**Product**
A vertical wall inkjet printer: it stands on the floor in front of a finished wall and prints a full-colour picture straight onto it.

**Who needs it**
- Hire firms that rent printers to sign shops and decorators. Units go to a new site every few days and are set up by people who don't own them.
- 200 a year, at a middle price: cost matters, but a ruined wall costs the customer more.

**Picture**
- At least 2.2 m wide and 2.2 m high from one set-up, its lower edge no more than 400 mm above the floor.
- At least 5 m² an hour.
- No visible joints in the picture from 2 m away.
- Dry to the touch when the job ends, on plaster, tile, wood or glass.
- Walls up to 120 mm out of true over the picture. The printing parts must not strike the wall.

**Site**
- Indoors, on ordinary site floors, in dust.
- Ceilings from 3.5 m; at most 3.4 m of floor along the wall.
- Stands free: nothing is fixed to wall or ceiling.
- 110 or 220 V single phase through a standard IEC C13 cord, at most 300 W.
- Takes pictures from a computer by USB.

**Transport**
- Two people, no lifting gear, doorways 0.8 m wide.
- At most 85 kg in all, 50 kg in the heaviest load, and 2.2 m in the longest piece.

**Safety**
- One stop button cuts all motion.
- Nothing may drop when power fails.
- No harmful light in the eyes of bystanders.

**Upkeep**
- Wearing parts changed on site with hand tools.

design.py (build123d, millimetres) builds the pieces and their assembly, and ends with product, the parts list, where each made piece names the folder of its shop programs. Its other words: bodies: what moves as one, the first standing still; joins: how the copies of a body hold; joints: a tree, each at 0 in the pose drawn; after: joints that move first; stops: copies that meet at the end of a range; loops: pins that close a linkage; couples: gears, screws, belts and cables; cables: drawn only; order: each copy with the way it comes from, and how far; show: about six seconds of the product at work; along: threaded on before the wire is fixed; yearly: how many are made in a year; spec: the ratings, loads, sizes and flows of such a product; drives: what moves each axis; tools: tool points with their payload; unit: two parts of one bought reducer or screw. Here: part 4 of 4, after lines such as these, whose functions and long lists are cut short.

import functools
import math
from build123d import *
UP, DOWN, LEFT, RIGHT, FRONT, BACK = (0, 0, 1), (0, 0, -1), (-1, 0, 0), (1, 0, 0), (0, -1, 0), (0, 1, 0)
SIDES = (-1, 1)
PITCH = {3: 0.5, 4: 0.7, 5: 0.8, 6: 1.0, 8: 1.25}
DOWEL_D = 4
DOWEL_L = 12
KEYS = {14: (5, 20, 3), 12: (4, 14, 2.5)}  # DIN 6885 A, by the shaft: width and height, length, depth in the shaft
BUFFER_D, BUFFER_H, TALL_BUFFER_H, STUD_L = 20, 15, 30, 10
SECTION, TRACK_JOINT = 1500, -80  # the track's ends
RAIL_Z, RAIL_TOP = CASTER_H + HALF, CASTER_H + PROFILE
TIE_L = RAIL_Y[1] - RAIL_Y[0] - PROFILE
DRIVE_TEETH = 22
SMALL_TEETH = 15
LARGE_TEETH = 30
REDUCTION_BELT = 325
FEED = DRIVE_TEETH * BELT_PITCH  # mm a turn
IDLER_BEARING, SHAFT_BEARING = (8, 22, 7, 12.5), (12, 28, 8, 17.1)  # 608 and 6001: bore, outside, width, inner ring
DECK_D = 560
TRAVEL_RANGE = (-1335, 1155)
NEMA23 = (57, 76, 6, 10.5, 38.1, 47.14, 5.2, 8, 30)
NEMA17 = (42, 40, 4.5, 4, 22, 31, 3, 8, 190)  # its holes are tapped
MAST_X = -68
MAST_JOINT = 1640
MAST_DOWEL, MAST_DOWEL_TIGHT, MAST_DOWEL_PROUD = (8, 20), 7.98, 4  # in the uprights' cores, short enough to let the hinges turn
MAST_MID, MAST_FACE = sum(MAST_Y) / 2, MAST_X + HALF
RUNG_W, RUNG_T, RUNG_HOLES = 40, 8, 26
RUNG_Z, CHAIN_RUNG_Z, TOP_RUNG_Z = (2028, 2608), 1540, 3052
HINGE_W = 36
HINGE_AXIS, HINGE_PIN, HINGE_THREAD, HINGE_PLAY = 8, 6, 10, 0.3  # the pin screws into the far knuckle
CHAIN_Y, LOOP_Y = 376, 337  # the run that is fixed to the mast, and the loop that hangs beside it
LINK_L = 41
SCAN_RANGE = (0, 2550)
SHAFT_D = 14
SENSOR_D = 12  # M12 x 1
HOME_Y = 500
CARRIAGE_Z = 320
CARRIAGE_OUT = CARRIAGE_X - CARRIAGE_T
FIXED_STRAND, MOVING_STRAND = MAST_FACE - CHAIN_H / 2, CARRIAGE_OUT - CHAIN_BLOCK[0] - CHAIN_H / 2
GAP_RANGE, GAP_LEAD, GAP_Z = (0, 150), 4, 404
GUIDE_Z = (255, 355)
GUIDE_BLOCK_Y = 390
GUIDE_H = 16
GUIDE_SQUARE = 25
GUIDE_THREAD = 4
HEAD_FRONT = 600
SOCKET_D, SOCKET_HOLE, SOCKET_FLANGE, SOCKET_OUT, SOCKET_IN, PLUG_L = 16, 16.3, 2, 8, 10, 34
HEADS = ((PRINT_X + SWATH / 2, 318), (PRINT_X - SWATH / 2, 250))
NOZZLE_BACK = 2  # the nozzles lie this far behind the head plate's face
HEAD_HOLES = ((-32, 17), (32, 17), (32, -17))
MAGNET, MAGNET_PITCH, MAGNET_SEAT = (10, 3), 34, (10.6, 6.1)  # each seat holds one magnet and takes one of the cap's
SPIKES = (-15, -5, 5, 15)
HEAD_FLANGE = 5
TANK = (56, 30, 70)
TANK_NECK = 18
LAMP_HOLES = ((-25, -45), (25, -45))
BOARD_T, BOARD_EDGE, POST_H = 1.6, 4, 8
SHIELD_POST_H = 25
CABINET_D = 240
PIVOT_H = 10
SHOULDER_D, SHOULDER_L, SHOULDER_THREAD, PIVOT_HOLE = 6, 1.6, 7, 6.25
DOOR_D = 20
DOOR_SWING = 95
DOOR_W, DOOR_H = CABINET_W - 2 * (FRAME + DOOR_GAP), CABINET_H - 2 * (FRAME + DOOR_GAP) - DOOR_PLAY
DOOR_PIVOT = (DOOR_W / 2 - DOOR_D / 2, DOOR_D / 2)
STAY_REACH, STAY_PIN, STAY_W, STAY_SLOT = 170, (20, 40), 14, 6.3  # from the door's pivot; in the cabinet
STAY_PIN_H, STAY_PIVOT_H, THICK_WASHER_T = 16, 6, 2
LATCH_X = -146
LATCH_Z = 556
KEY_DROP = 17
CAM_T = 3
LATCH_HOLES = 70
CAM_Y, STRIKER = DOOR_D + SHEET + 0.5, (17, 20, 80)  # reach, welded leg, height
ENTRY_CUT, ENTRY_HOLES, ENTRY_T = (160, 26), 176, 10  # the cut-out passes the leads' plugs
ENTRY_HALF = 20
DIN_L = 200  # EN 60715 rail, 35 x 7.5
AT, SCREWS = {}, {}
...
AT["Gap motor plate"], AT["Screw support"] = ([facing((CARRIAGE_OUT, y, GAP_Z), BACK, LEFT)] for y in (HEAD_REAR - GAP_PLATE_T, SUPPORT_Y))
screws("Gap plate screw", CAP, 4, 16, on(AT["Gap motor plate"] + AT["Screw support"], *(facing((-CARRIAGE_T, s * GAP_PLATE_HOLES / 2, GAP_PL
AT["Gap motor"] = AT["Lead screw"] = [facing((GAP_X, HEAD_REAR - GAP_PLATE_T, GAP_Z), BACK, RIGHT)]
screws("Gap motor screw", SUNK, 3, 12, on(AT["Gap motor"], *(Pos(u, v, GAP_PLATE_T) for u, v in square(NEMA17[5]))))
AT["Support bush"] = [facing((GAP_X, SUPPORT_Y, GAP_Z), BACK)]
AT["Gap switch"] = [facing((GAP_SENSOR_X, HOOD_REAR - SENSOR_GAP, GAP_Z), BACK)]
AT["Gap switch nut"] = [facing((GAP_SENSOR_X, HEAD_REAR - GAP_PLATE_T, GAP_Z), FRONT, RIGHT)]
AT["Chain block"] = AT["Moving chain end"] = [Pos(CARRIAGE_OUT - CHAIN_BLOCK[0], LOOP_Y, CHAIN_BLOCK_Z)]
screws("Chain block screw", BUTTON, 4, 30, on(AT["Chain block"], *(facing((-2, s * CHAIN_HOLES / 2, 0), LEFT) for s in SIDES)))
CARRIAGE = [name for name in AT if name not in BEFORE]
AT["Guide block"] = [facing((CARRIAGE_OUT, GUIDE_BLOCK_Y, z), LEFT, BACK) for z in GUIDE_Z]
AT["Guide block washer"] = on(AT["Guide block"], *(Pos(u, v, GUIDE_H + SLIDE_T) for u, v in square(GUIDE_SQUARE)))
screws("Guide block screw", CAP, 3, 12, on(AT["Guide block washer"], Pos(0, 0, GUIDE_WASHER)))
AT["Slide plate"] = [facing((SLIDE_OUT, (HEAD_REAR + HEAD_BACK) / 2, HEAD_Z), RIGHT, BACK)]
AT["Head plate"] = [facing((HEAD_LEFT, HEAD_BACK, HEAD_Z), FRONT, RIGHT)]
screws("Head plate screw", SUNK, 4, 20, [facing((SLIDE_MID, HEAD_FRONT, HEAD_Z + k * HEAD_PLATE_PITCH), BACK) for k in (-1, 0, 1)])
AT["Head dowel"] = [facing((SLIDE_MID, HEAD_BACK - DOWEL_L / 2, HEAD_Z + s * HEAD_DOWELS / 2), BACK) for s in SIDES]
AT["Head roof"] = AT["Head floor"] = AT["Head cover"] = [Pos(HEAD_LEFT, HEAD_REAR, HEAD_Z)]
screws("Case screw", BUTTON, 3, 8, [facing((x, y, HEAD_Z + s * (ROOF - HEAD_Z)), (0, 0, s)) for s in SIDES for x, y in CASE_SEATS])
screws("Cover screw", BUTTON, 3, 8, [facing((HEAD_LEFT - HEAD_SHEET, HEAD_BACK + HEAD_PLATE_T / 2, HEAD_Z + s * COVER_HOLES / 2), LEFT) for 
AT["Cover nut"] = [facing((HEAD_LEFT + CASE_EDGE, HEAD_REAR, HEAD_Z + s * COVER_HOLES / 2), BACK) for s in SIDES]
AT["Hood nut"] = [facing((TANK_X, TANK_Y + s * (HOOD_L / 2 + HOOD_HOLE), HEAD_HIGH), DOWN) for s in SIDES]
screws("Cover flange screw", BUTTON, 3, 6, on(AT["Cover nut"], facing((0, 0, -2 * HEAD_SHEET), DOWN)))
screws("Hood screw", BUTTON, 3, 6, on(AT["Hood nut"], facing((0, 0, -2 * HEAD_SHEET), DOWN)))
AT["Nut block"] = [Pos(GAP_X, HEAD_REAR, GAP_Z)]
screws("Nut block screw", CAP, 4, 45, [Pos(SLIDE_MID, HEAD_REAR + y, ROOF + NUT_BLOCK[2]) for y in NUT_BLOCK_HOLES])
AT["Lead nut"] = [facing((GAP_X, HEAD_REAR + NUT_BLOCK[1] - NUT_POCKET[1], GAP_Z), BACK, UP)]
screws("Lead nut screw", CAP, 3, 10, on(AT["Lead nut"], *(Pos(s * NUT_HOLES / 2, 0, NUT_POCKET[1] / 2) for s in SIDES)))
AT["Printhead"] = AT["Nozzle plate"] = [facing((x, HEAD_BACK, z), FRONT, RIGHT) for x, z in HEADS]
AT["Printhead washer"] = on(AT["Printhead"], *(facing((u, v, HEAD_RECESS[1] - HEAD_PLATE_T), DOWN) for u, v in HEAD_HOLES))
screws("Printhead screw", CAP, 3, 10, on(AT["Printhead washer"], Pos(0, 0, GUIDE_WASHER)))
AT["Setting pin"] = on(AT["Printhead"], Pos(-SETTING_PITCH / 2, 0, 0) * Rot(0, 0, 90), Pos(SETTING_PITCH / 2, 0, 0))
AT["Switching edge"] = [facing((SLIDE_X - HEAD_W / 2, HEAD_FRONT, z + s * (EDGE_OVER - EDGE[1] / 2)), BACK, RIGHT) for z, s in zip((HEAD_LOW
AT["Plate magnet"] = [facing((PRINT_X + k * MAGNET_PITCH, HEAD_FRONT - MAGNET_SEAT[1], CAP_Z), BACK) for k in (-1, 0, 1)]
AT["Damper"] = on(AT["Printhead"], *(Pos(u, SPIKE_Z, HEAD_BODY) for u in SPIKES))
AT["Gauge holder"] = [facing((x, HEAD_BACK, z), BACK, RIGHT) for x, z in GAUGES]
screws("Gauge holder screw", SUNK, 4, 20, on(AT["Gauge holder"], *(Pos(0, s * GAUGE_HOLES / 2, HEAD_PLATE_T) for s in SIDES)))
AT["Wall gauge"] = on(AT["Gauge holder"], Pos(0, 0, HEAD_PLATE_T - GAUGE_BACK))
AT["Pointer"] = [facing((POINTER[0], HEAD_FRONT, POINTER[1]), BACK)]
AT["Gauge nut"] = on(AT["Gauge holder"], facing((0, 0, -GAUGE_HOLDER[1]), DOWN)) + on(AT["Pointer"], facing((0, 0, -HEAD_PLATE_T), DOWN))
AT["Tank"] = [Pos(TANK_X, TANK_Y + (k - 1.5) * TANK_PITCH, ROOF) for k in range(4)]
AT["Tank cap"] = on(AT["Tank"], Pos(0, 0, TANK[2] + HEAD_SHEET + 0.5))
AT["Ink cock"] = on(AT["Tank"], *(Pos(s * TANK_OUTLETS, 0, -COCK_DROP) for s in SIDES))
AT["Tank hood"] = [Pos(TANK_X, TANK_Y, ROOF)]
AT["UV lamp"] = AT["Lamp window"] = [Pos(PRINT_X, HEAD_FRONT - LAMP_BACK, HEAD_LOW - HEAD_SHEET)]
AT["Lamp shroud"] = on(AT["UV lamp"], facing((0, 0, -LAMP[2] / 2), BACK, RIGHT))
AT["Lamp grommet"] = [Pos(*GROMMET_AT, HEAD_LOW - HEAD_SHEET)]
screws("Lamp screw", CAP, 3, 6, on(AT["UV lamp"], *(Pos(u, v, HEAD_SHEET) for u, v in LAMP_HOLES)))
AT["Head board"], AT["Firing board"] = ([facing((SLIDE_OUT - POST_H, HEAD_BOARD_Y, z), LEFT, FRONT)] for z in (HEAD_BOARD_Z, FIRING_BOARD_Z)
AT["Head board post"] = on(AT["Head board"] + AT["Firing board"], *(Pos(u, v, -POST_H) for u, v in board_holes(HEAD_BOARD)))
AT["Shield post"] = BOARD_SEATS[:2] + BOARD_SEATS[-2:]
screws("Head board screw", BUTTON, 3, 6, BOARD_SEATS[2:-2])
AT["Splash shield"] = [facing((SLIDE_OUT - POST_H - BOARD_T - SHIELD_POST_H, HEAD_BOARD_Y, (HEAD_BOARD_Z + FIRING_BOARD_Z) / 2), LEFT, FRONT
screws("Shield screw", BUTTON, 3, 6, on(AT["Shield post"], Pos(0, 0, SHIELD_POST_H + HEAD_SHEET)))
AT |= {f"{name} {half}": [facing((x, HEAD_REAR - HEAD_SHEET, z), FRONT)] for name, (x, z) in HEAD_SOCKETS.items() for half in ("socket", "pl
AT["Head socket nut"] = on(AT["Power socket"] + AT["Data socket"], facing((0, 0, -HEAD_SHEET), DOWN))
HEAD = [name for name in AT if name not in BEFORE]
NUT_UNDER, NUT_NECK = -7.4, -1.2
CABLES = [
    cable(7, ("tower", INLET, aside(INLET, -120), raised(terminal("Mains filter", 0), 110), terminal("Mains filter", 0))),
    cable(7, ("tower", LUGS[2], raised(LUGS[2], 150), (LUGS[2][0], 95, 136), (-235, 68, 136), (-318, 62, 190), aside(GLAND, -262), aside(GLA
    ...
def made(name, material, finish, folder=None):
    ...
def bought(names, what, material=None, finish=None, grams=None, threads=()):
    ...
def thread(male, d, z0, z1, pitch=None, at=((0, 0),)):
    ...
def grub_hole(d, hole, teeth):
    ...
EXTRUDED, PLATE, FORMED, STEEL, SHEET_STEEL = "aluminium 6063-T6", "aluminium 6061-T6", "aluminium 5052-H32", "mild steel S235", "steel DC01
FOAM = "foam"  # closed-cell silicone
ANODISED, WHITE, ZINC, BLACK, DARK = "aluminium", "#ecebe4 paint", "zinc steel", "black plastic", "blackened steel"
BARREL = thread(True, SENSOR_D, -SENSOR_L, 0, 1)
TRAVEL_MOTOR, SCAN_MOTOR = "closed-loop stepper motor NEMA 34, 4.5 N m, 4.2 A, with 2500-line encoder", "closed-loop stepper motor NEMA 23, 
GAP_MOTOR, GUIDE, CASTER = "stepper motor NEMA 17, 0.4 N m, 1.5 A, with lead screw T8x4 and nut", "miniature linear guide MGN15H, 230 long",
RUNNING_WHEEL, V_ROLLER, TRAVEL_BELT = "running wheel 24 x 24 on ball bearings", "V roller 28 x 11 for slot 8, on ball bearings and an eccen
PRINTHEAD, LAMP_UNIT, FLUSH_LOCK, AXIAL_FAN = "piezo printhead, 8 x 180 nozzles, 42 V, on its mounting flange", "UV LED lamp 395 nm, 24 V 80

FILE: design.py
DRAG_CHAIN, MAST_HINGE = "drag chain 15 x 29, pitch 32, radius 38, with snap-open bars and strain relief", "hinge for 40 mm profile, die-cast, with a screw-in pin"
HEAD_CONNECTORS = {"Power": "keyed circular connector M16, 7 poles, 5 A", "Data": "keyed circular connector M16, 4 poles, screened, for USB 2.0"}
BRIGHT_SCREWS = ("Base roller screw", "Brace pivot screw")

PIECES = {}

for entry in (
    *(made(name, EXTRUDED, ANODISED) for name in ("Rail", "Tie", "Lower upright", "Upper upright", "Brace")),
    *(made(name, PLATE, ANODISED, "splice") for name in ("Rail splice", "Mast splice")),
    *(made(name, PLATE, ANODISED) for name in (
        "Belt anchor", "Deck", "Wheel block", "Travel cheek", "Tapped travel cheek", "Idler", "Idler sleeve", "Bearing plate", "Scan motor plate", "Rung", "Top rung", "Chain rung",
        "Home rung", "Top cheek", "Tapped top cheek", "Brace foot", "Carriage plate", "Roller spacer", "Belt pad", "Belt jaw", "Gap motor plate", "Screw support", "Slide plate",
        "Head plate", "Nut block", "Track stop", "Mast stop", "Nip guard", "Chain block", "Gauge holder", "Tension jaw")),
    *(made(name, FORMED, ANODISED) for name in ("Pulley hood", "Mounting plate", "Belt guard", "Splash shield")),
    *(made(name, FORMED, "dark grey paint") for name in ("Head roof", "Head floor", "Head cover", "Tank hood")),
    *(made(name, STEEL, ZINC) for name in ("Anchor clamp", "Motor bracket", "Latch cam")),
    made("Angle plate", STEEL, WHITE),
    *(made(name, SHEET_STEEL, ZINC) for name in ("Door stay", "Nozzle cap")),
    made("Lamp shroud", FOAM, "black rubber"),
    made("Scan shaft", "steel C45", DARK),
    *(made(name, SHEET_STEEL, WHITE) for name in ("Cabinet shell", "Cabinet floor", "Cabinet roof", "Striker", "Door")),
    *(made(name, "FR4", "green plastic") for name in ("Main board", "Head board")),
    *(bought(name, f"{standard} M{d}x{length}", finish=ZINC if name in BRIGHT_SCREWS else DARK) for name, (standard, d, length) in SCREWS.items()),
    bought("Tie nut, Rail nut, Rail splice nut, Caster nut, Track stop nut, Anchor nut, Mast bracket nut, Mast splice nut, Hinge nut, Rung nut, Angle plate nut, Brace nut, Foot nut, Mast stop nut",
           "T-slot nut M6 with spring ball, slot 8", "steel", ZINC, 10, thread(False, 6, NUT_NECK, NUT_UNDER)),
    bought("Travel switch nut, Scan switch nut, Gap switch nut, Gauge nut", "ISO4035 M12x1"),
    bought("Mains gland nut", "ISO4035 M16x1.5"),
    bought("Jack nut", "ISO4032 M6"),
    bought("Drive dowel, Head dowel", f"ISO2338 {DOWEL_D}x{DOWEL_L}"),
    bought("Mast dowel", "ISO2338 {}x{}".format(*MAST_DOWEL)),
    *(bought(name, "parallel key DIN 6885 A {0} x {0} x {1}".format(*KEYS[d]), "steel", "steel") for name, d in (("Drive key", SHAFT_D), ("Large pulley key", SHAFT_BEARING[0]))),
    bought("Plate magnet, Cap magnet", "MAGNET {}x{}".format(*MAGNET)),
    bought("Fan nut", "ISO10511 M4"),
    bought("Earth nut, Scan motor nut", "ISO7040 M5"),
    bought("Roller nut, Travel motor nut", "ISO7040 M6"),
    bought("Guide block washer, Printhead washer", "ISO7089 M3"),
    bought("Pivot washer, Door washer, Jaw washer", "ISO7089 M5"),
    bought("Stay washer", "thick washer DIN 7349 M5", "steel", ZINC),
    *(bought(name, f"STANDOFF M5x{height}") for name, height in (("Pivot standoff", PIVOT_H), ("Stay standoff", STAY_PIN_H), ("Door standoff", STAY_PIVOT_H))),
    bought("Panel standoff", "STANDOFF M5x12"),
    bought("Earth stud", "STUD M5x12"),
    bought("Cover nut, Hood nut, Inlet nut", "CLINCH M3"),
    bought("Mains gland", "GLAND M16", finish=BLACK),
    bought("Idler outer ring, Idler inner ring", "BEARING 608"),
    bought("Shaft outer ring, Shaft inner ring", "BEARING 6001"),
    bought("Idler shim", "shim ring 8 x 12 x 1", "steel", "steel"),
    bought("Pivot screw, Stay pin, Stay pivot", "shoulder screw M5, shoulder 6 x 1.6", "steel", "steel", threads=thread(True, 5, 0, -SHOULDER_THREAD)),
    bought("Earth lug", "ring terminal M5", "copper", "tin"),
    bought("Deck lug", "ring terminal M5, 10 mm2", "copper", "tin"),
    *(bought(names, f"hexagon spacer M3 x {high}, male and female", "brass", "brass", threads=thread(True, 3, 0, -5) + thread(False, 3, high, high - 6))
      for names, high in (("Main board post, Head board post", POST_H), ("Shield post", SHIELD_POST_H))),
    bought("Tie bracket, Mast bracket", "corner bracket 40, die-cast", "aluminium", ANODISED, 42),
    bought("Caster", CASTER, "steel", ZINC, 340),
    bought("Caster wheel", CASTER, "PA6", BLACK, 30),
    bought("Track buffer, Mast buffer", "rubber buffer 20 x 15 with M6 stud", "rubber", "black rubber", 12, thread(True, 6, 0, -STUD_L)),
    bought("Deck buffer", "rubber buffer 20 x 30 with M6 stud", "rubber", "black rubber", 18, thread(True, 6, 0, -STUD_L)),
    bought("Wheel hub", RUNNING_WHEEL, "steel", "steel", 14),
    bought("Wheel", RUNNING_WHEEL, "acetal (POM)", BLACK, 18),
    bought("Base roller hub, Carriage roller hub", V_ROLLER, "steel", "steel", 12),
    bought("Base roller, Carriage roller", V_ROLLER, "acetal (POM)", BLACK, 11),
    bought("Mast hinge", MAST_HINGE, "zinc", "black paint", 36,
           [{"male": False, "d": HINGE_PIN, "pitch": PITCH[HINGE_PIN], "from": [0, HINGE_THREAD - HINGE_W / 2, HINGE_AXIS], "to": [0, -HINGE_W / 2, HINGE_AXIS]}]),
    bought("Hinge leaf", MAST_HINGE, "zinc", "black paint", 28),
    bought("Hinge pin", MAST_HINGE, "steel", DARK, 9, thread(True, HINGE_PIN, HINGE_THREAD + 2 - HINGE_W / 2, -HINGE_W / 2)),
    bought("Cable chain", DRAG_CHAIN, "PA6-GF30", BLACK, 320),
    bought("Fixed chain end, Moving chain end", DRAG_CHAIN, "PA6-GF30", BLACK, 9),
    bought("Chain bend", DRAG_CHAIN, "PA6-GF30", BLACK, 35),
    bought("Travel belt", TRAVEL_BELT, "rubber CR", "black rubber", 260),
    bought("Travel belt loop", TRAVEL_BELT, "rubber CR", "black rubber", 30),
    bought("Scan belt", "open timing belt HTD 5M-25, polyurethane with steel cords, 5.8 m", "TPU", "white plastic", 590),
    bought("Reduction belt", f"timing belt HTD {REDUCTION_BELT}-5M-15", "rubber CR", "black rubber", 18),
    bought("Drive pulley", "timing pulley HTD 5M-25, 22 teeth, bore 14 with keyway", "aluminium", ANODISED, 55, grub_hole(5, SHAFT_D, DRIVE_TEETH)),
    bought("Return pulley", "toothed idler pulley HTD 5M-25, 22 teeth, flanged, bored for two 608 bearings", "aluminium", ANODISED, 42),
    bought("Small pulley", "timing pulley HTD 5M-15, 15 teeth, D bore 8", "aluminium", ANODISED, 17, grub_hole(4, NEMA23[7], SMALL_TEETH)),
    bought("Large pulley", "timing pulley HTD 5M-15, 30 teeth, bore 12 with keyway", "aluminium", ANODISED, 78, grub_hole(5, SHAFT_BEARING[0], LARGE_TEETH)),
    bought("Travel motor", TRAVEL_MOTOR, "steel", "black paint", 1750),
    bought("Travel rotor", TRAVEL_MOTOR, "steel", "steel", 550),
    bought("Travel encoder", TRAVEL_MOTOR, "PA6", BLACK, 50),
    bought("Scan motor", SCAN_MOTOR, "steel", "black paint", 850),
    bought("Scan rotor", SCAN_MOTOR, "steel", "steel", 250),
    bought("Scan brake", SCAN_MOTOR, "steel", "dark grey paint", 420),
    bought("Scan encoder", SCAN_MOTOR, "PA6", BLACK, 50),
    bought("Gap motor", GAP_MOTOR, "steel", "black paint", 220, thread(False, 3, 0, -NEMA17[2], at=square(NEMA17[5]))),
    bought("Lead screw", GAP_MOTOR, "stainless steel", "stainless steel", 125),
    bought("Lead nut", GAP_MOTOR, "brass", "brass", 12),
    bought("Support bush", "plain bush 8 x 12 x 8, oil-filled", "sintered bronze", "bronze"),
    bought("Guide rail", GUIDE, "hardened steel", "steel", 240),
    bought("Guide block", GUIDE, "hardened steel", "steel", 92, thread(False, 3, GUIDE_H, GUIDE_H - GUIDE_THREAD, at=square(GUIDE_SQUARE))),
    bought("Travel switch, Scan switch, Gap switch", "inductive proximity sensor M12, PNP, 4 mm on all metals, 24 V", "brass", "nickel", 30, BARREL),
    bought("Wall gauge", "ultrasonic distance sensor M12, 20 to 150 mm, 0 to 10 V out, 24 V", "brass", "nickel", 25, BARREL),
    bought("Pointer", "red laser pointer module M12, 5 V 1 mW", "aluminium", "black paint", 15, BARREL),
    bought("Printhead", PRINTHEAD, "PPS-GF40", BLACK, 110, thread(False, 3, 0, HEAD_FLANGE, at=HEAD_HOLES)),
    bought("Setting pin", "eccentric locating pin 4, head 6, throw 0.5, with hexagon socket", "stainless steel", "stainless steel"),
    bought("Switching edge", "pressure-sensitive switching edge 12 x 4, 140 long, self-adhesive, 8k2 end resistor, 24 V", "rubber EPDM", "black rubber", 8),
    bought("Cap top", "printhead cap top for UV ink, with stoppered Luer port", "rubber EPDM", "black rubber", 3),
    bought("Nozzle plate", PRINTHEAD, "stainless steel", "gold", 3),
    bought("Damper", "ink damper for UV ink, with pressure valve and O-ring outlet", "PP", "white plastic", 5),
    bought("Tank", "light-tight ink tank 100 ml, with amber sight strip and outlet strainers", "PP", BLACK, 20, thread(True, TANK_NECK, TANK[2] + 2, TANK[2] + 11, 2)),
    bought("Tank cap", "vented tank cap M18", "PP", BLACK, 3, thread(False, TANK_NECK, 0, 9, 2)),
    bought("Ink cock", "stopcock for UV ink, with O-ring socket and barb for 4 mm tube", "PP", BLACK, 2),
    bought("Lamp grommet", "rubber grommet for an 8 mm hole", "rubber EPDM", "black rubber"),
    *(bought(f"{name} socket", f"{what}, panel half", "zinc", "nickel", 8, thread(True, SOCKET_D, 0, -SOCKET_IN, 1) + thread(True, SOCKET_D, SOCKET_FLANGE, SOCKET_OUT, 1)) for name, what in HEAD_CONNECTORS.items()),
    *(bought(f"{name} plug", f"{what}, cable half", "zinc", "nickel", 16, thread(False, SOCKET_D, SOCKET_FLANGE + 1, SOCKET_OUT, 1)) for name, what in HEAD_CONNECTORS.items()),
    bought("Head socket nut", "panel nut M16 x 1", "brass", "nickel", 2, thread(False, SOCKET_D, 0, 3, 1)),
    bought("UV lamp", LAMP_UNIT, "aluminium", "black paint", 320, thread(False, 3, 0, -7, at=LAMP_HOLES)),
    bought("Lamp window", LAMP_UNIT, "glass", "#b69cff plastic", 4),
    bought("Firing board", "piezo head firing module for two heads, USB, 42 V", "FR4", "green plastic", 70),
    bought("Latch", FLUSH_LOCK, "zinc", "nickel", 110, thread(False, 3, 0, 4.8, at=[(0, s * LATCH_HOLES / 2) for s in SIDES])),
    bought("Latch barrel", FLUSH_LOCK, "zinc", DARK, 18, thread(False, 5, 0.2 - CAM_Y - CAM_T, 8 - CAM_Y)),
    bought("Fan", AXIAL_FAN, "PBT-GF30", BLACK, 110),
    bought("Fan rotor", AXIAL_FAN, "PBT-GF30", BLACK, 45),
    bought("Fan guard", "wire finger guard 120 mm", "steel", "chrome", 38),
    bought("Stop button", "latching stop button 22 mm", "PA6", "#dd8a2a plastic", 22, thread(True, 22, 0, -13, 1)),
    bought("Start button", "push button 22 mm", "PA6", "#d9a032 plastic", 18, thread(True, 22, 0, -13, 1)),
    bought("Contact block", "switch contact block, 1 NC and 1 NO, 10 A", "PA6 V0", BLACK, 30, thread(False, 22, 0, 14, 1)),
    bought("USB socket", "USB-B panel socket 22 mm", "PA6", BLACK, 15, thread(True, 22, 0, -26, 1)),
    bought("USB socket nut", "USB-B panel socket 22 mm", "PA6", BLACK, 2, thread(False, 22, 0, 4, 1)),
    bought("Cable entry", "half of a split cable entry with strain relief, 12 leads", "PA6", BLACK, 38, thread(False, 4, 0, ENTRY_T, at=[(s * ENTRY_HOLES / 2, ENTRY_HALF / 2) for s in SIDES])),
    bought("Mains inlet", "mains inlet IEC C14 with 6.3 A fuse and plug lock, flange mounted", "PA6 V0", BLACK, 20),
    *(bought(name, f"enclosed power supply on mounting feet, 110 or 220 V to {rating}", "aluminium", "aluminium", grams)
      for name, rating, grams in zip(SUPPLIES, ("48 V 200 W", "24 V 150 W", "42 V 50 W"), (660, 480, 230))),
    bought("Travel driver", "closed-loop stepper driver 24 to 70 V, 7.2 A, with ready output", "aluminium", "black paint", 510),
    bought("Scan driver", "closed-loop stepper driver 24 to 70 V, 7 A, with brake relay, ready output and encoder output", "aluminium", "black paint", 280),
    bought("Regen clamp", "regeneration clamp for a 48 V rail, with blocking diode and 50 W brake resistor, switching at 52 V", "aluminium", "black paint", 190),
    bought("Gap driver", "stepper driver 10 to 30 V, 2.2 A", "aluminium", "black paint", 100),
    bought("USB hub", "USB 2.0 hub with mounting ears, bus powered", "steel", "black paint", 90),
    bought("Mains filter", "mains filter 250 V 6 A", "steel", "tin", 130),
    bought("DIN rail", "DIN rail 35 x 7.5, 200 long", "steel", ZINC, 65),
    bought("End clip", "snap-on end clip for DIN rail 35", "PA6", "grey plastic", 6),
    bought("Breaker", "circuit breaker and main switch, two poles, C6", "PA6 V0", "white plastic", 210),
    bought("Contactor", "contactor 9 A, three poles and two auxiliary contacts, coil 24 V", "PA6 V0", "grey plastic", 330),
    bought("Terminal block", "terminal block 16 A, 12 ways, three of them earthed to the rail", "PA6 V0", "grey plastic", 110),
):
    PIECES |= entry
PIECES["Home rung"]["threads"] = thread(False, SENSOR_D, 0, RUNG_T, 1, at=[(HOME_Y - MAST_MID, 0)])


def every(*names):
    return [f"{name}-{k + 1}" for name in names for k in range(len(AT[name]))]


def some(name, *numbers):
    return [f"{name}-{k}" for k in numbers]


def place_of(copy):
    name, _, number = copy.rpartition("-")
    return AT[name][int(number) - 1]


def axis_of(copy):
    return tuple(round(v, 6) + 0 for v in place_of(copy).z_axis.direction)


def put(copies_, way=None, travel=0):
    return [{"put": copies_, "from": way, "travel": travel} if way else {"put": copies_}]


def led(copies_, *moves):
    return [{"put": copies_, "path": moves}]


def fit(copies_, travel=None, side=1):
    """Each copy comes in along its own axis; a screw from just beyond its length."""
    ways = dict.fromkeys(map(axis_of, copies_))
    travel = travel or SCREWS[copies_[0].rpartition("-")[0]][2] + 2
    return [{"put": [c for c in copies_ if axis_of(c) == way], "from": [side * v for v in way], "travel": travel} for way in ways]


def screw_in(*names):
    return [step for name in names for step in fit(every(name))]


def group(name, steps, way, travel):
    return [{"group": name, "steps": steps}, {"put": [f"@{name}"], "from": way, "travel": travel}]


def wound(copy):
    return [{"put": [copy], "in_place": "threaded"}]


IDLERS = every("Idler", "Return pulley")

def idler_steps(k, way):
    """Idler k with its bearings, sleeve and shims."""
    a, b = 2 * k - 1, 2 * k
    steps = put([IDLERS[k - 1]]) + fit(some("Idler outer ring", a) + some("Idler inner ring", a), 10) + fit(some("Idler sleeve", k), 25, -1)
    steps += fit(some("Idler outer ring", b) + some("Idler inner ring", b), 10) + fit(some("Idler shim", a, b), 5)
    return group(f"idler {k}", steps, way, 45)


def ladder_steps(half, name):
    """The lower (0) or upper (1) ladder, built flat on the bench."""
    def own(*names, side=None):
        return [copy for copy in every(*names) if (place_of(copy).position.Z > MAST_JOINT) == half and side in (None, place_of(copy).position.Y > MAST_MID)]

    def upright(side):
        return put(some(name, side + 1)) + put(own("Mast bracket nut", "Mast splice nut", "Hinge nut", "Rung nut", "Angle plate nut", side=side), UP, SECTION)

    steps = upright(0) + fit(own(*RUNGS), 10) + fit(own("Rung screw", side=0)) + group(f"rear {name.lower()}", upright(1), LEFT, 10) + fit(own("Rung screw", side=1))
    return group(f"{name.split()[0].lower()} ladder", steps, UP, 10)


def brace_steps(k):
    steps = put(some("Brace", k)) + put(some("Brace nut", 2 * k - 1, 2 * k), axis_of(f"Brace-{k}"), 80) + put(some("Foot nut", k), [-v for v in axis_of(f"Brace-{k}")], 30)
    return group(f"brace {k}", steps, RIGHT, 90)


TRACK_STEPS = (
    put(["Rail-1"]) + put(["Rail-2"], RIGHT, 20) + put(every("Tie"), BACK, 20) + put(every("Tie nut", "Anchor nut"), BACK, TIE_L)
    + put(["Rail-3"], BACK, 20) + put(["Rail-4"], BACK, 20) + put(every("Rail nut", "Rail splice nut", "Caster nut"), RIGHT, 2 * SECTION)
    + put(every("Tie bracket"), UP, 40) + fit(every("Tie screw"), 45) + put(every("Rail splice"), DOWN, 10) + screw_in("Rail splice screw")
    + put(every("Caster", "Caster wheel"), DOWN, 10) + screw_in("Caster screw"))

SCAN_DRIVE_STEPS = (
    put(every("Scan shaft")) + fit(["Drive key-2"], 6) + put(["Drive pulley-2"], FRONT, 45) + fit(["Pulley screw-2"], 20) + fit(every("Shaft outer ring", "Shaft inner ring"), 35)
    + put(every("Bearing plate"), FRONT, 15) + put(every("Scan motor plate"), BACK, 40) + put(every("Nip guard"), UP, 30) + screw_in("Nip guard screw")
    + put(every("Scan motor", "Scan rotor", "Scan brake", "Scan encoder"), FRONT, 35)
    + put(some("Scan motor nut", 1, 2), RIGHT, 15) + put(some("Scan motor nut", 3, 4), LEFT, 15) + screw_in("Scan motor screw")
    + fit(every("Large pulley key"), 5) + put(every("Small pulley", "Large pulley"), BACK, 25) + fit(["Pulley screw-3"], 25) + fit(every("Small pulley screw"), 15) + wound("Reduction belt-1"))

CHEEK_STEPS = put(every("Tapped travel cheek")) + idler_steps(1, BACK) + idler_steps(2, BACK) + put(every("Travel cheek"), BACK, 10) + fit(some("Idler axle", 1, 2))

BASE_STEPS = (
    put(every("Deck")) + put(every("Wheel block"), DOWN, 10) + screw_in("Block screw") + put(every("Wheel hub", "Wheel"), DOWN, 45) + screw_in("Wheel axle")
    + put(every("Base roller hub", "Base roller"), DOWN, 10) + screw_in("Base roller screw")
    + group("travel idlers", CHEEK_STEPS, DOWN, 25) + screw_in("Cheek screw")
    + put(every("Motor bracket"), UP, 10) + screw_in("Motor bracket screw") + put(every("Jack nut"), UP, 10) + screw_in("Jack bolt")
    + put(every("Travel motor", "Travel rotor", "Travel encoder"), BACK, 40) + screw_in("Travel motor screw") + fit(every("Travel motor nut"), 14)
    + fit(["Drive key-1"], 6) + put(["Drive pulley-1"], FRONT, 30) + fit(["Pulley screw-1"], 20) + fit(every("Travel switch"), 35, -1) + fit(every("Travel switch nut"), 30)
    + fit(every("Drive dowel"), 10) + group("scan drive", SCAN_DRIVE_STEPS, UP, 20) + screw_in("Drive plate screw")
    + put(every("Belt guard"), BACK, 40) + screw_in("Guard screw") + fit(every("Deck lug"), 5) + screw_in("Deck earth screw") + fit(every("Deck buffer"), 12))

MAST_STEPS = (
    ladder_steps(0, "Lower upright") + screw_in("Upright screw") + put(every("Mast bracket"), UP, 10) + screw_in("Mast bracket screw") + fit(every("Mast dowel"), 20) + ladder_steps(1, "Upper upright")
    + fit(every("Mast splice"), 10) + screw_in("Mast splice screw") + put(every("Mast hinge", "Hinge leaf", "Hinge pin"), RIGHT, 10) + screw_in("Hinge screw")
    + put(every("Angle plate"), RIGHT, 10) + screw_in("Angle plate screw") + brace_steps(1) + brace_steps(2) + screw_in("Brace pivot screw", "Brace screw")
    + put(every("Brace foot"), RIGHT, 10) + screw_in("Foot screw", "Foot deck screw")
    + fit(every("Scan switch"), 60, -1) + fit(every("Scan switch nut"), 50) + put(every("Cable chain", "Fixed chain end"), LEFT, 25) + screw_in("Chain screw"))

HEAD_PLATE_STEPS = (
    put(every("Head plate")) + put(every("Head dowel"), FRONT, 10) + fit(every("Plate magnet"), 8) + fit(every("Setting pin"), 12)
    + put(every("Printhead", "Nozzle plate"), FRONT, 15) + fit(every("Printhead washer"), 6) + screw_in("Printhead screw") + fit(every("Damper"), 10)
    + fit(every("Gauge holder"), 5, -1) + screw_in("Gauge holder screw") + fit(every("Wall gauge", "Pointer"), 16, -1) + fit(every("Gauge nut"), 50))

CARRIAGE_STEPS = (
    put(every("Carriage plate")) + fit(every("Roller spacer"), 5) + fit(every("Carriage roller hub", "Carriage roller"), 5) + screw_in("Carriage roller screw") + fit(every("Roller nut"), 10)
    + put(every("Belt pad"), RIGHT, 5) + put(every("Belt jaw", "Tension jaw"), RIGHT, 5) + fit(every("Jaw washer"), 5) + screw_in("Jaw screw", "Draw screw")
    + put(every("Guide rail"), LEFT, 5) + screw_in("Guide rail screw") + put(every("Guide block"), FRONT, 70)
    + group("gap drive", put(every("Gap motor plate")) + put(every("Gap motor", "Lead screw"), FRONT, 195) + screw_in("Gap motor screw"), LEFT, 5) + fit(some("Gap plate screw", 1, 2))
    + put(every("Slide plate"), LEFT, 5) + fit(every("Guide block washer"), 5) + screw_in("Guide block screw") + fit(every("Head board post"), 7) + fit(every("Head board", "Firing board"), 5) + screw_in("Head board screw")
    + fit(every("Shield post"), 7) + fit(every("Splash shield"), 5) + screw_in("Shield screw")
    + group("head plate", HEAD_PLATE_STEPS, BACK, 60) + screw_in("Head plate screw")
    + group("head roof", put(every("Head roof")) + fit(every("Cover nut", "Hood nut"), 5) + fit(every("Power socket", "Data socket"), 12) + fit(every("Head socket nut"), 12), LEFT, 150)
    + group("head floor", put(every("Head floor")) + fit(every("Lamp grommet"), 5) + put(every("UV lamp", "Lamp window"), DOWN, 5) + screw_in("Lamp screw") + fit(every("Lamp shroud"), 5), DOWN, 10)
    + put(every("Nut block"), BACK, 190) + screw_in("Nut block screw") + put(every("Lead nut"), BACK, 180) + screw_in("Lead nut screw", "Case screw")
    + group("support", put(every("Screw support")) + fit(every("Support bush"), 10), BACK, 15) + fit(some("Gap plate screw", 3, 4))
    + put(every("Tank"), UP, 12) + put(every("Ink cock"), DOWN, 9) + put(every("Tank hood"), UP, 90) + screw_in("Hood screw") + put(every("Tank cap"), UP, 12) + fit(every("Gap switch"), 30, -1) + fit(every("Gap switch nut"), 35)
    + put(every("Head cover"), LEFT, 25) + screw_in("Cover screw", "Cover flange screw") + fit(every("Switching edge"), 5)
    + put(every("Chain block"), LEFT, 5) + put(every("Moving chain end"), LEFT, 5) + screw_in("Chain block screw") + fit(every("Power plug", "Data plug"), 8))

PANEL_STEPS = (
    put(every("Mounting plate")) + fit(every("DIN rail"), 5) + screw_in("DIN rail screw") + [step for copy in ("End clip-1", *every(*CLIPPED), "End clip-2") for step in put([copy], RIGHT, DIN_L)]
    + fit(every(*EARED), 5) + screw_in("Unit screw") + fit(every("Main board post"), 7) + fit(every("Main board"), 5) + screw_in("Main board screw"))

CABINET_STEPS = (
    put(every("Cabinet shell")) + put(every("Cabinet floor"), DOWN, 15) + put(every("Cabinet roof"), UP, 15) + put(every("Striker"), RIGHT, 10)
    + fit(every("Pivot standoff", "Stay standoff", "Panel standoff") + ["Earth stud-1"], 18, -1) + fit(["Earth lug-1"], 14) + fit(["Earth nut-1"], 14)
    + fit(every("Inlet nut"), 5) + group("panel", PANEL_STEPS, FRONT, 240) + screw_in("Panel screw") + fit(every("Mains inlet"), 25) + screw_in("Inlet screw")
    + put(["Cable entry-1"], BACK, 5) + put(["Cable entry-2"], BACK, 5) + screw_in("Entry screw")
    + fit(every("Fan", "Fan rotor", "Fan guard"), 20) + screw_in("Fan screw") + fit(every("Fan nut"), 10)
    + fit(every("Stop button", "Start button", "USB socket", "Mains gland"), 30) + fit(every("Contact block", "USB socket nut", "Mains gland nut"), 28))

DOOR_STEPS = (
    put(every("Door")) + put(every("Latch", "Latch barrel"), FRONT, 30) + screw_in("Latch screw") + fit(every("Latch cam"), 5) + screw_in("Cam screw")
    + fit(every("Door standoff") + ["Earth stud-2"], 14, -1) + fit(every("Door washer"), 5) + fit(["Earth lug-2"], 14) + fit(["Earth nut-2"], 14))

HANG_DOOR = [
    {"group": "door", "steps": DOOR_STEPS},
    {"put": ["@door"], "turn": {"at": [-DOOR_W / 2, DOOR_D, 0], "axis": DOWN, "angle": 3.6}, "path": [[8, 0, 0], [0, -40, 0]]}]

TOWER_STEPS = (
    BASE_STEPS + MAST_STEPS + group("carriage", CARRIAGE_STEPS, UP, 2 * SECTION) + wound("Chain bend-1")
    + put(every("Mast stop nut"), UP, 160) + put(every("Mast stop"), LEFT, 5) + screw_in("Mast stop screw") + fit(every("Mast buffer"), 12)
    + put(every("Top cheek", "Tapped top cheek"), LEFT, 10) + screw_in("Top cheek screw") + idler_steps(3, LEFT) + fit(some("Idler axle", 3)) + wound("Scan belt-1")
    + group("cabinet", CABINET_STEPS, FRONT, 30) + fit(every("Cabinet screw"), 30) + fit(every("Pivot washer"), 5)
    + fit(every("Stay washer"), 5) + [step for copy, up in zip(every("Door stay"), (6, -6)) for step in led([copy], (0, 0, up), (0, -CABINET_D - 40, 0))]
    + fit(every("Stay pin"), 12) + HANG_DOOR + fit(every("Pivot screw", "Stay pivot"), 12)
    + group("nozzle cap", put(every("Nozzle cap")) + fit(every("Cap top", "Cap magnet"), 12, -1), BACK, 8))

ORDER = (
    TRACK_STEPS + group("tower", TOWER_STEPS, LEFT, 1800) + put(every("Track stop nut"), RIGHT, 2 * SECTION) + put(every("Track stop"), UP, 5) + screw_in("Track stop screw") + fit(every("Track buffer"), 12)
    + put(every("Belt anchor"), UP, 40) + screw_in("Anchor screw") + wound("Travel belt-1") + wound("Travel belt loop-1") + put(every("Anchor clamp"), UP, 5) + screw_in("Clamp screw")
    + led(every("Pulley hood"), (0, 0, 100), (-1.5, 0, 0), (0, 0, 42), (-10, 0, 0), (0, 0, 20), (0, 60, 0), (250, 0, 0)) + led(every("Pulley hood screw"), (0, 0, 60), (0, -40, 0), (200, 0, 0)))

# What turns on an axle of its own: its body and joint, the body that carries it, and its copies
WHEELS = {
    **{f"wheel {k}": ("tower", [copy]) for k, copy in enumerate(every("Wheel"), 1)},
    **{f"base roller {k}": ("tower", [copy]) for k, copy in enumerate(every("Base roller"), 1)},
    **{f"carriage roller {k}": ("carriage", [copy]) for k, copy in enumerate(every("Carriage roller"), 1)},
    **{f"idler {k}": ("tower", [copy] + some("Idler outer ring", 2 * k - 1, 2 * k)) for k, copy in enumerate(IDLERS, 1)},
    "travel rotor": ("tower", ["Drive pulley-1", "Travel rotor-1", "Drive key-1", "Pulley screw-1"]),
    "scan shaft": ("tower", ["Drive pulley-2", "Drive key-2", "Pulley screw-2", "Pulley screw-3", *every("Scan shaft", "Large pulley", "Large pulley key", "Shaft inner ring")]),
    "scan rotor": ("tower", every("Small pulley", "Scan rotor", "Small pulley screw")),
    "lead screw": ("carriage", every("Lead screw")),
    "fan": ("tower", every("Fan rotor")),
}
STAYS = dict(zip(("lower stay", "upper stay"), every("Door stay")))
DOOR_EARTH = some("Earth stud", 2) + some("Earth lug", 2) + some("Earth nut", 2)
TAKEN = {copy for _, turning in WHEELS.values() for copy in turning} | set(DOOR_EARTH)


def rail_under(copy):
    x, y, _ = place_of(copy).position
    return f"Rail-{1 + (x > TRACK_JOINT) + 2 * (y > DECK_D / 2)}"


product = {
    "name": "Vertical wall inkjet printer",
    "yearly": 200,
    "pieces": PIECES,
    "bodies": {
        "track": every(*TRACK),
        "tower": [copy for copy in every(*TOWER) if copy not in TAKEN],
        "carriage": [copy for copy in every(*CARRIAGE) if copy not in TAKEN],
        "head": every(*HEAD),
        "door": every(*DOOR) + DOOR_EARTH,
        "latch": every(*LATCH),
        "chain bend": every("Chain bend"),
        **{name: [copy] for name, copy in STAYS.items()},
        **{name: turning for name, (_, turning) in WHEELS.items()},
    },
    "joins": [
        *([copy, "Cabinet shell-1", "weld"] for copy in every("Cabinet floor", "Cabinet roof", "Striker")),  # stitch welds inside; the striker is spot welded
        *([copy, "Cabinet shell-1", "press"] for copy in every("Panel standoff", "Inlet nut") + ["Earth stud-1"]),
        *([copy, end, "press"] for name in ("Pivot standoff", "Stay standoff") for copy, end in zip(every(name), every("Cabinet floor", "Cabinet roof"))),
        *([copy, "Door-1", "press"] for copy in every("Door standoff") + ["Earth stud-2"]),
        *([copy, "Head roof-1", "press"] for copy in every("Cover nut", "Hood nut")),
        *([copy, IDLERS[k // 2], "press"] for k, copy in enumerate(every("Idler outer ring"))),
        *([copy, "Scan shaft-1", "press"] for copy in every("Shaft inner ring")),
        ["Shaft outer ring-2", "Scan motor plate-1", "press"],
        *([copy, plate, "press"] for name, plate in (("Drive dowel", "Deck-1"), ("Head dowel", "Head plate-1")) for copy in every(name)),
        ["Support bush-1", "Screw support-1", "press"],
        *([copy, upright, "press"] for copy, upright in zip(every("Mast dowel"), every("Lower upright"))),
        *([copy, "Head plate-1", "glue"] for copy in every("Plate magnet", "Switching edge")),
        *([copy, "Nozzle cap-1", "glue"] for copy in every("Cap top", "Cap magnet")),
        *([copy, "Cabinet shell-1", "magnet"] for copy in every("Cap magnet")),
        ["Lamp shroud-1", "UV lamp-1", "glue"],
        *([copy, f"Tank-{k // 2 + 1}", "press"] for k, copy in enumerate(every("Ink cock"))),
        *([copy, f"Printhead-{k // len(SPIKES) + 1}", "press"] for k, copy in enumerate(every("Damper"))),  # an O-ring grips the spike; drawn as a tight bore
        *([copy, "DIN rail-1", "clamp"] for copy in every("End clip")),
    ],
    "joints": [
        {"name": "travel", "type": "slide", "on": "track", "moves": "tower", "at": [0, DECK_D / 2, RAIL_TOP], "axis": RIGHT, "range": TRAVEL_RANGE},
        {"name": "scan", "type": "slide", "on": "tower", "moves": "carriage", "at": [MAST_X, MAST_MID, CARRIAGE_Z], "axis": UP, "range": SCAN_RANGE},
        {"name": "gap", "type": "slide", "on": "carriage", "moves": "head", "at": [CARRIAGE_OUT - 7, GUIDE_BLOCK_Y, sum(GUIDE_Z) / 2], "axis": BACK, "range": GAP_RANGE},
        {"name": "door", "type": "hinge", "on": "tower", "moves": "door", "at": [*DOOR_PIVOT, LATCH_Z], "axis": UP, "range": [0, DOOR_SWING], "after": {"latch": 90}},
        {"name": "latch", "type": "hinge", "on": "door", "moves": "latch", "at": [LATCH_X, 0, LATCH_Z - KEY_DROP], "axis": FRONT, "range": [0, 90]},
        *({"name": name, "type": "hinge", "on": "door", "moves": name, "at": list(place_of(copy).position), "axis": UP} for name, copy in STAYS.items()),  # their slots guide them
        {"name": "chain bend", "type": "cord", "on": "tower", "moves": "chain bend", "at": [FIXED_STRAND, LOOP_Y, CHAIN_RUNG_Z - LINK_L / 2], "axis": DOWN, "range": [-SCAN_RANGE[1] / 2, 0]},
        *({"name": name, "type": "hinge", "on": carrier, "moves": name, "at": list(place_of(turning[0]).position), "axis": axis_of(turning[0])} for name, (carrier, turning) in WHEELS.items()),
    ],
    "stops": [
        *({"joint": "travel", "at": end, "between": ["Deck-1", f"Track buffer-{k}"]} for k, end in enumerate(TRAVEL_RANGE, 1)),
        *({"joint": "scan", "at": end, "between": ["Carriage plate-1", buffer]} for end, buffer in zip(SCAN_RANGE, ("Deck buffer-1", "Mast buffer-1"))),
        *({"joint": "gap", "at": end, "between": ["Nut block-1", plate]} for end, plate in zip(GAP_RANGE, every("Gap motor plate", "Screw support"))),
        {"joint": "door", "at": 0, "between": ["Door-1", "Striker-1"]},
        {"joint": "door", "at": DOOR_SWING, "between": ["Door stay-1", "Stay pin-1"]},
    ],
    "loops": [
        {"between": [name, "tower"], "type": "slot", "at": [*STAY_PIN, place_of(copy).position.Z], "axis": UP, "along": list(place_of(copy).x_axis.direction)} for name, copy in STAYS.items()],
    "couples": [
        {"follows": "travel rotor", "drive": "travel", "ratio": 360 / FEED, "between": ["Drive pulley-1", "Travel belt-1"]},
        *({"follows": f"idler {k}", "drive": "travel", "between": [f"Idler-{k}", "Travel belt-1"], "friction": True} for k in (1, 2)),
        {"follows": "scan shaft", "drive": "scan", "ratio": 360 / FEED, "between": ["Drive pulley-2", "Belt jaw-1"]},
        {"follows": "chain bend", "drive": "scan", "ratio": -0.5, "cable": True},  # the chain's loop is drawn up by one end
        {"follows": "idler 3", "drive": "scan shaft", "between": ["Return pulley-1", "Drive pulley-2"], "belt": "Scan belt-1"},
        {"follows": "scan rotor", "drive": "scan shaft", "between": ["Small pulley-1", "Large pulley-1"], "belt": "Reduction belt-1"},
        {"follows": "lead screw", "drive": "gap", "ratio": -360 / GAP_LEAD, "between": ["Lead screw-1", "Lead nut-1"], "unit": True},
        *({"follows": name, "drive": "travel", "between": [turning[0], rail_under(turning[0])], "friction": True} for name, (_, turning) in WHEELS.items() if name.startswith(("wheel", "base"))),
        *({"follows": f"carriage roller {k + 1}", "drive": "scan", "between": [copy, f"Lower upright-{k // 3 + 1}"], "friction": True} for k, copy in enumerate(every("Carriage roller"))),
    ],
    "drives": [
        {"joint": "travel", "by": ["Travel motor-1", "Travel rotor-1"], "rated": 170, "peak": 250, "speed": 150, "brake": False},  # 3 and 4.5 N m on a radius of 17.5
        {"joint": "scan", "by": ["Scan motor-1", "Scan rotor-1"], "rated": 160, "peak": 240, "speed": 600, "brake": True},  # 1.4 and 2.2 N m through 2:1 on a radius of 17.5
        {"joint": "gap", "by": ["Gap motor-1", "Lead screw-1"], "rated": 75, "peak": 150, "speed": 40, "brake": False},  # 0.2 and 0.4 N m on a lead of 4, a quarter efficient
    ],
    "tools": [{"on": "Nozzle plate-1", "at": [HEADS[0][0], HEAD_FRONT - NOZZLE_BACK, HEADS[0][1]], "payload_kg": 0.45}],  # four tanks of ink
    "cables": CABLES,
    "order": ORDER,
    "show": [
        {"move": {"gap": 120, "travel": -200, "fan": 720}, "seconds": 0.8},
        {"light": True, "move": {"scan": 2400, "fan": 2160}, "seconds": 1.6},
        {"move": {"travel": 300, "gap": 100, "fan": 2700}, "seconds": 0.6},
        {"move": {"scan": 300, "fan": 3960}, "seconds": 1.4},
        {"move": {"travel": 1100, "gap": 130, "fan": 4680}, "seconds": 0.8},
        {"move": {"scan": 2000, "fan": 5760}, "seconds": 1.2},
    ],
    "spec": {
        "grams": 79000,
        "size": [2 * SECTION, None, MAST_JOINT + SECTION],
        "volts": 220,
        "watts": 300,
    },
}
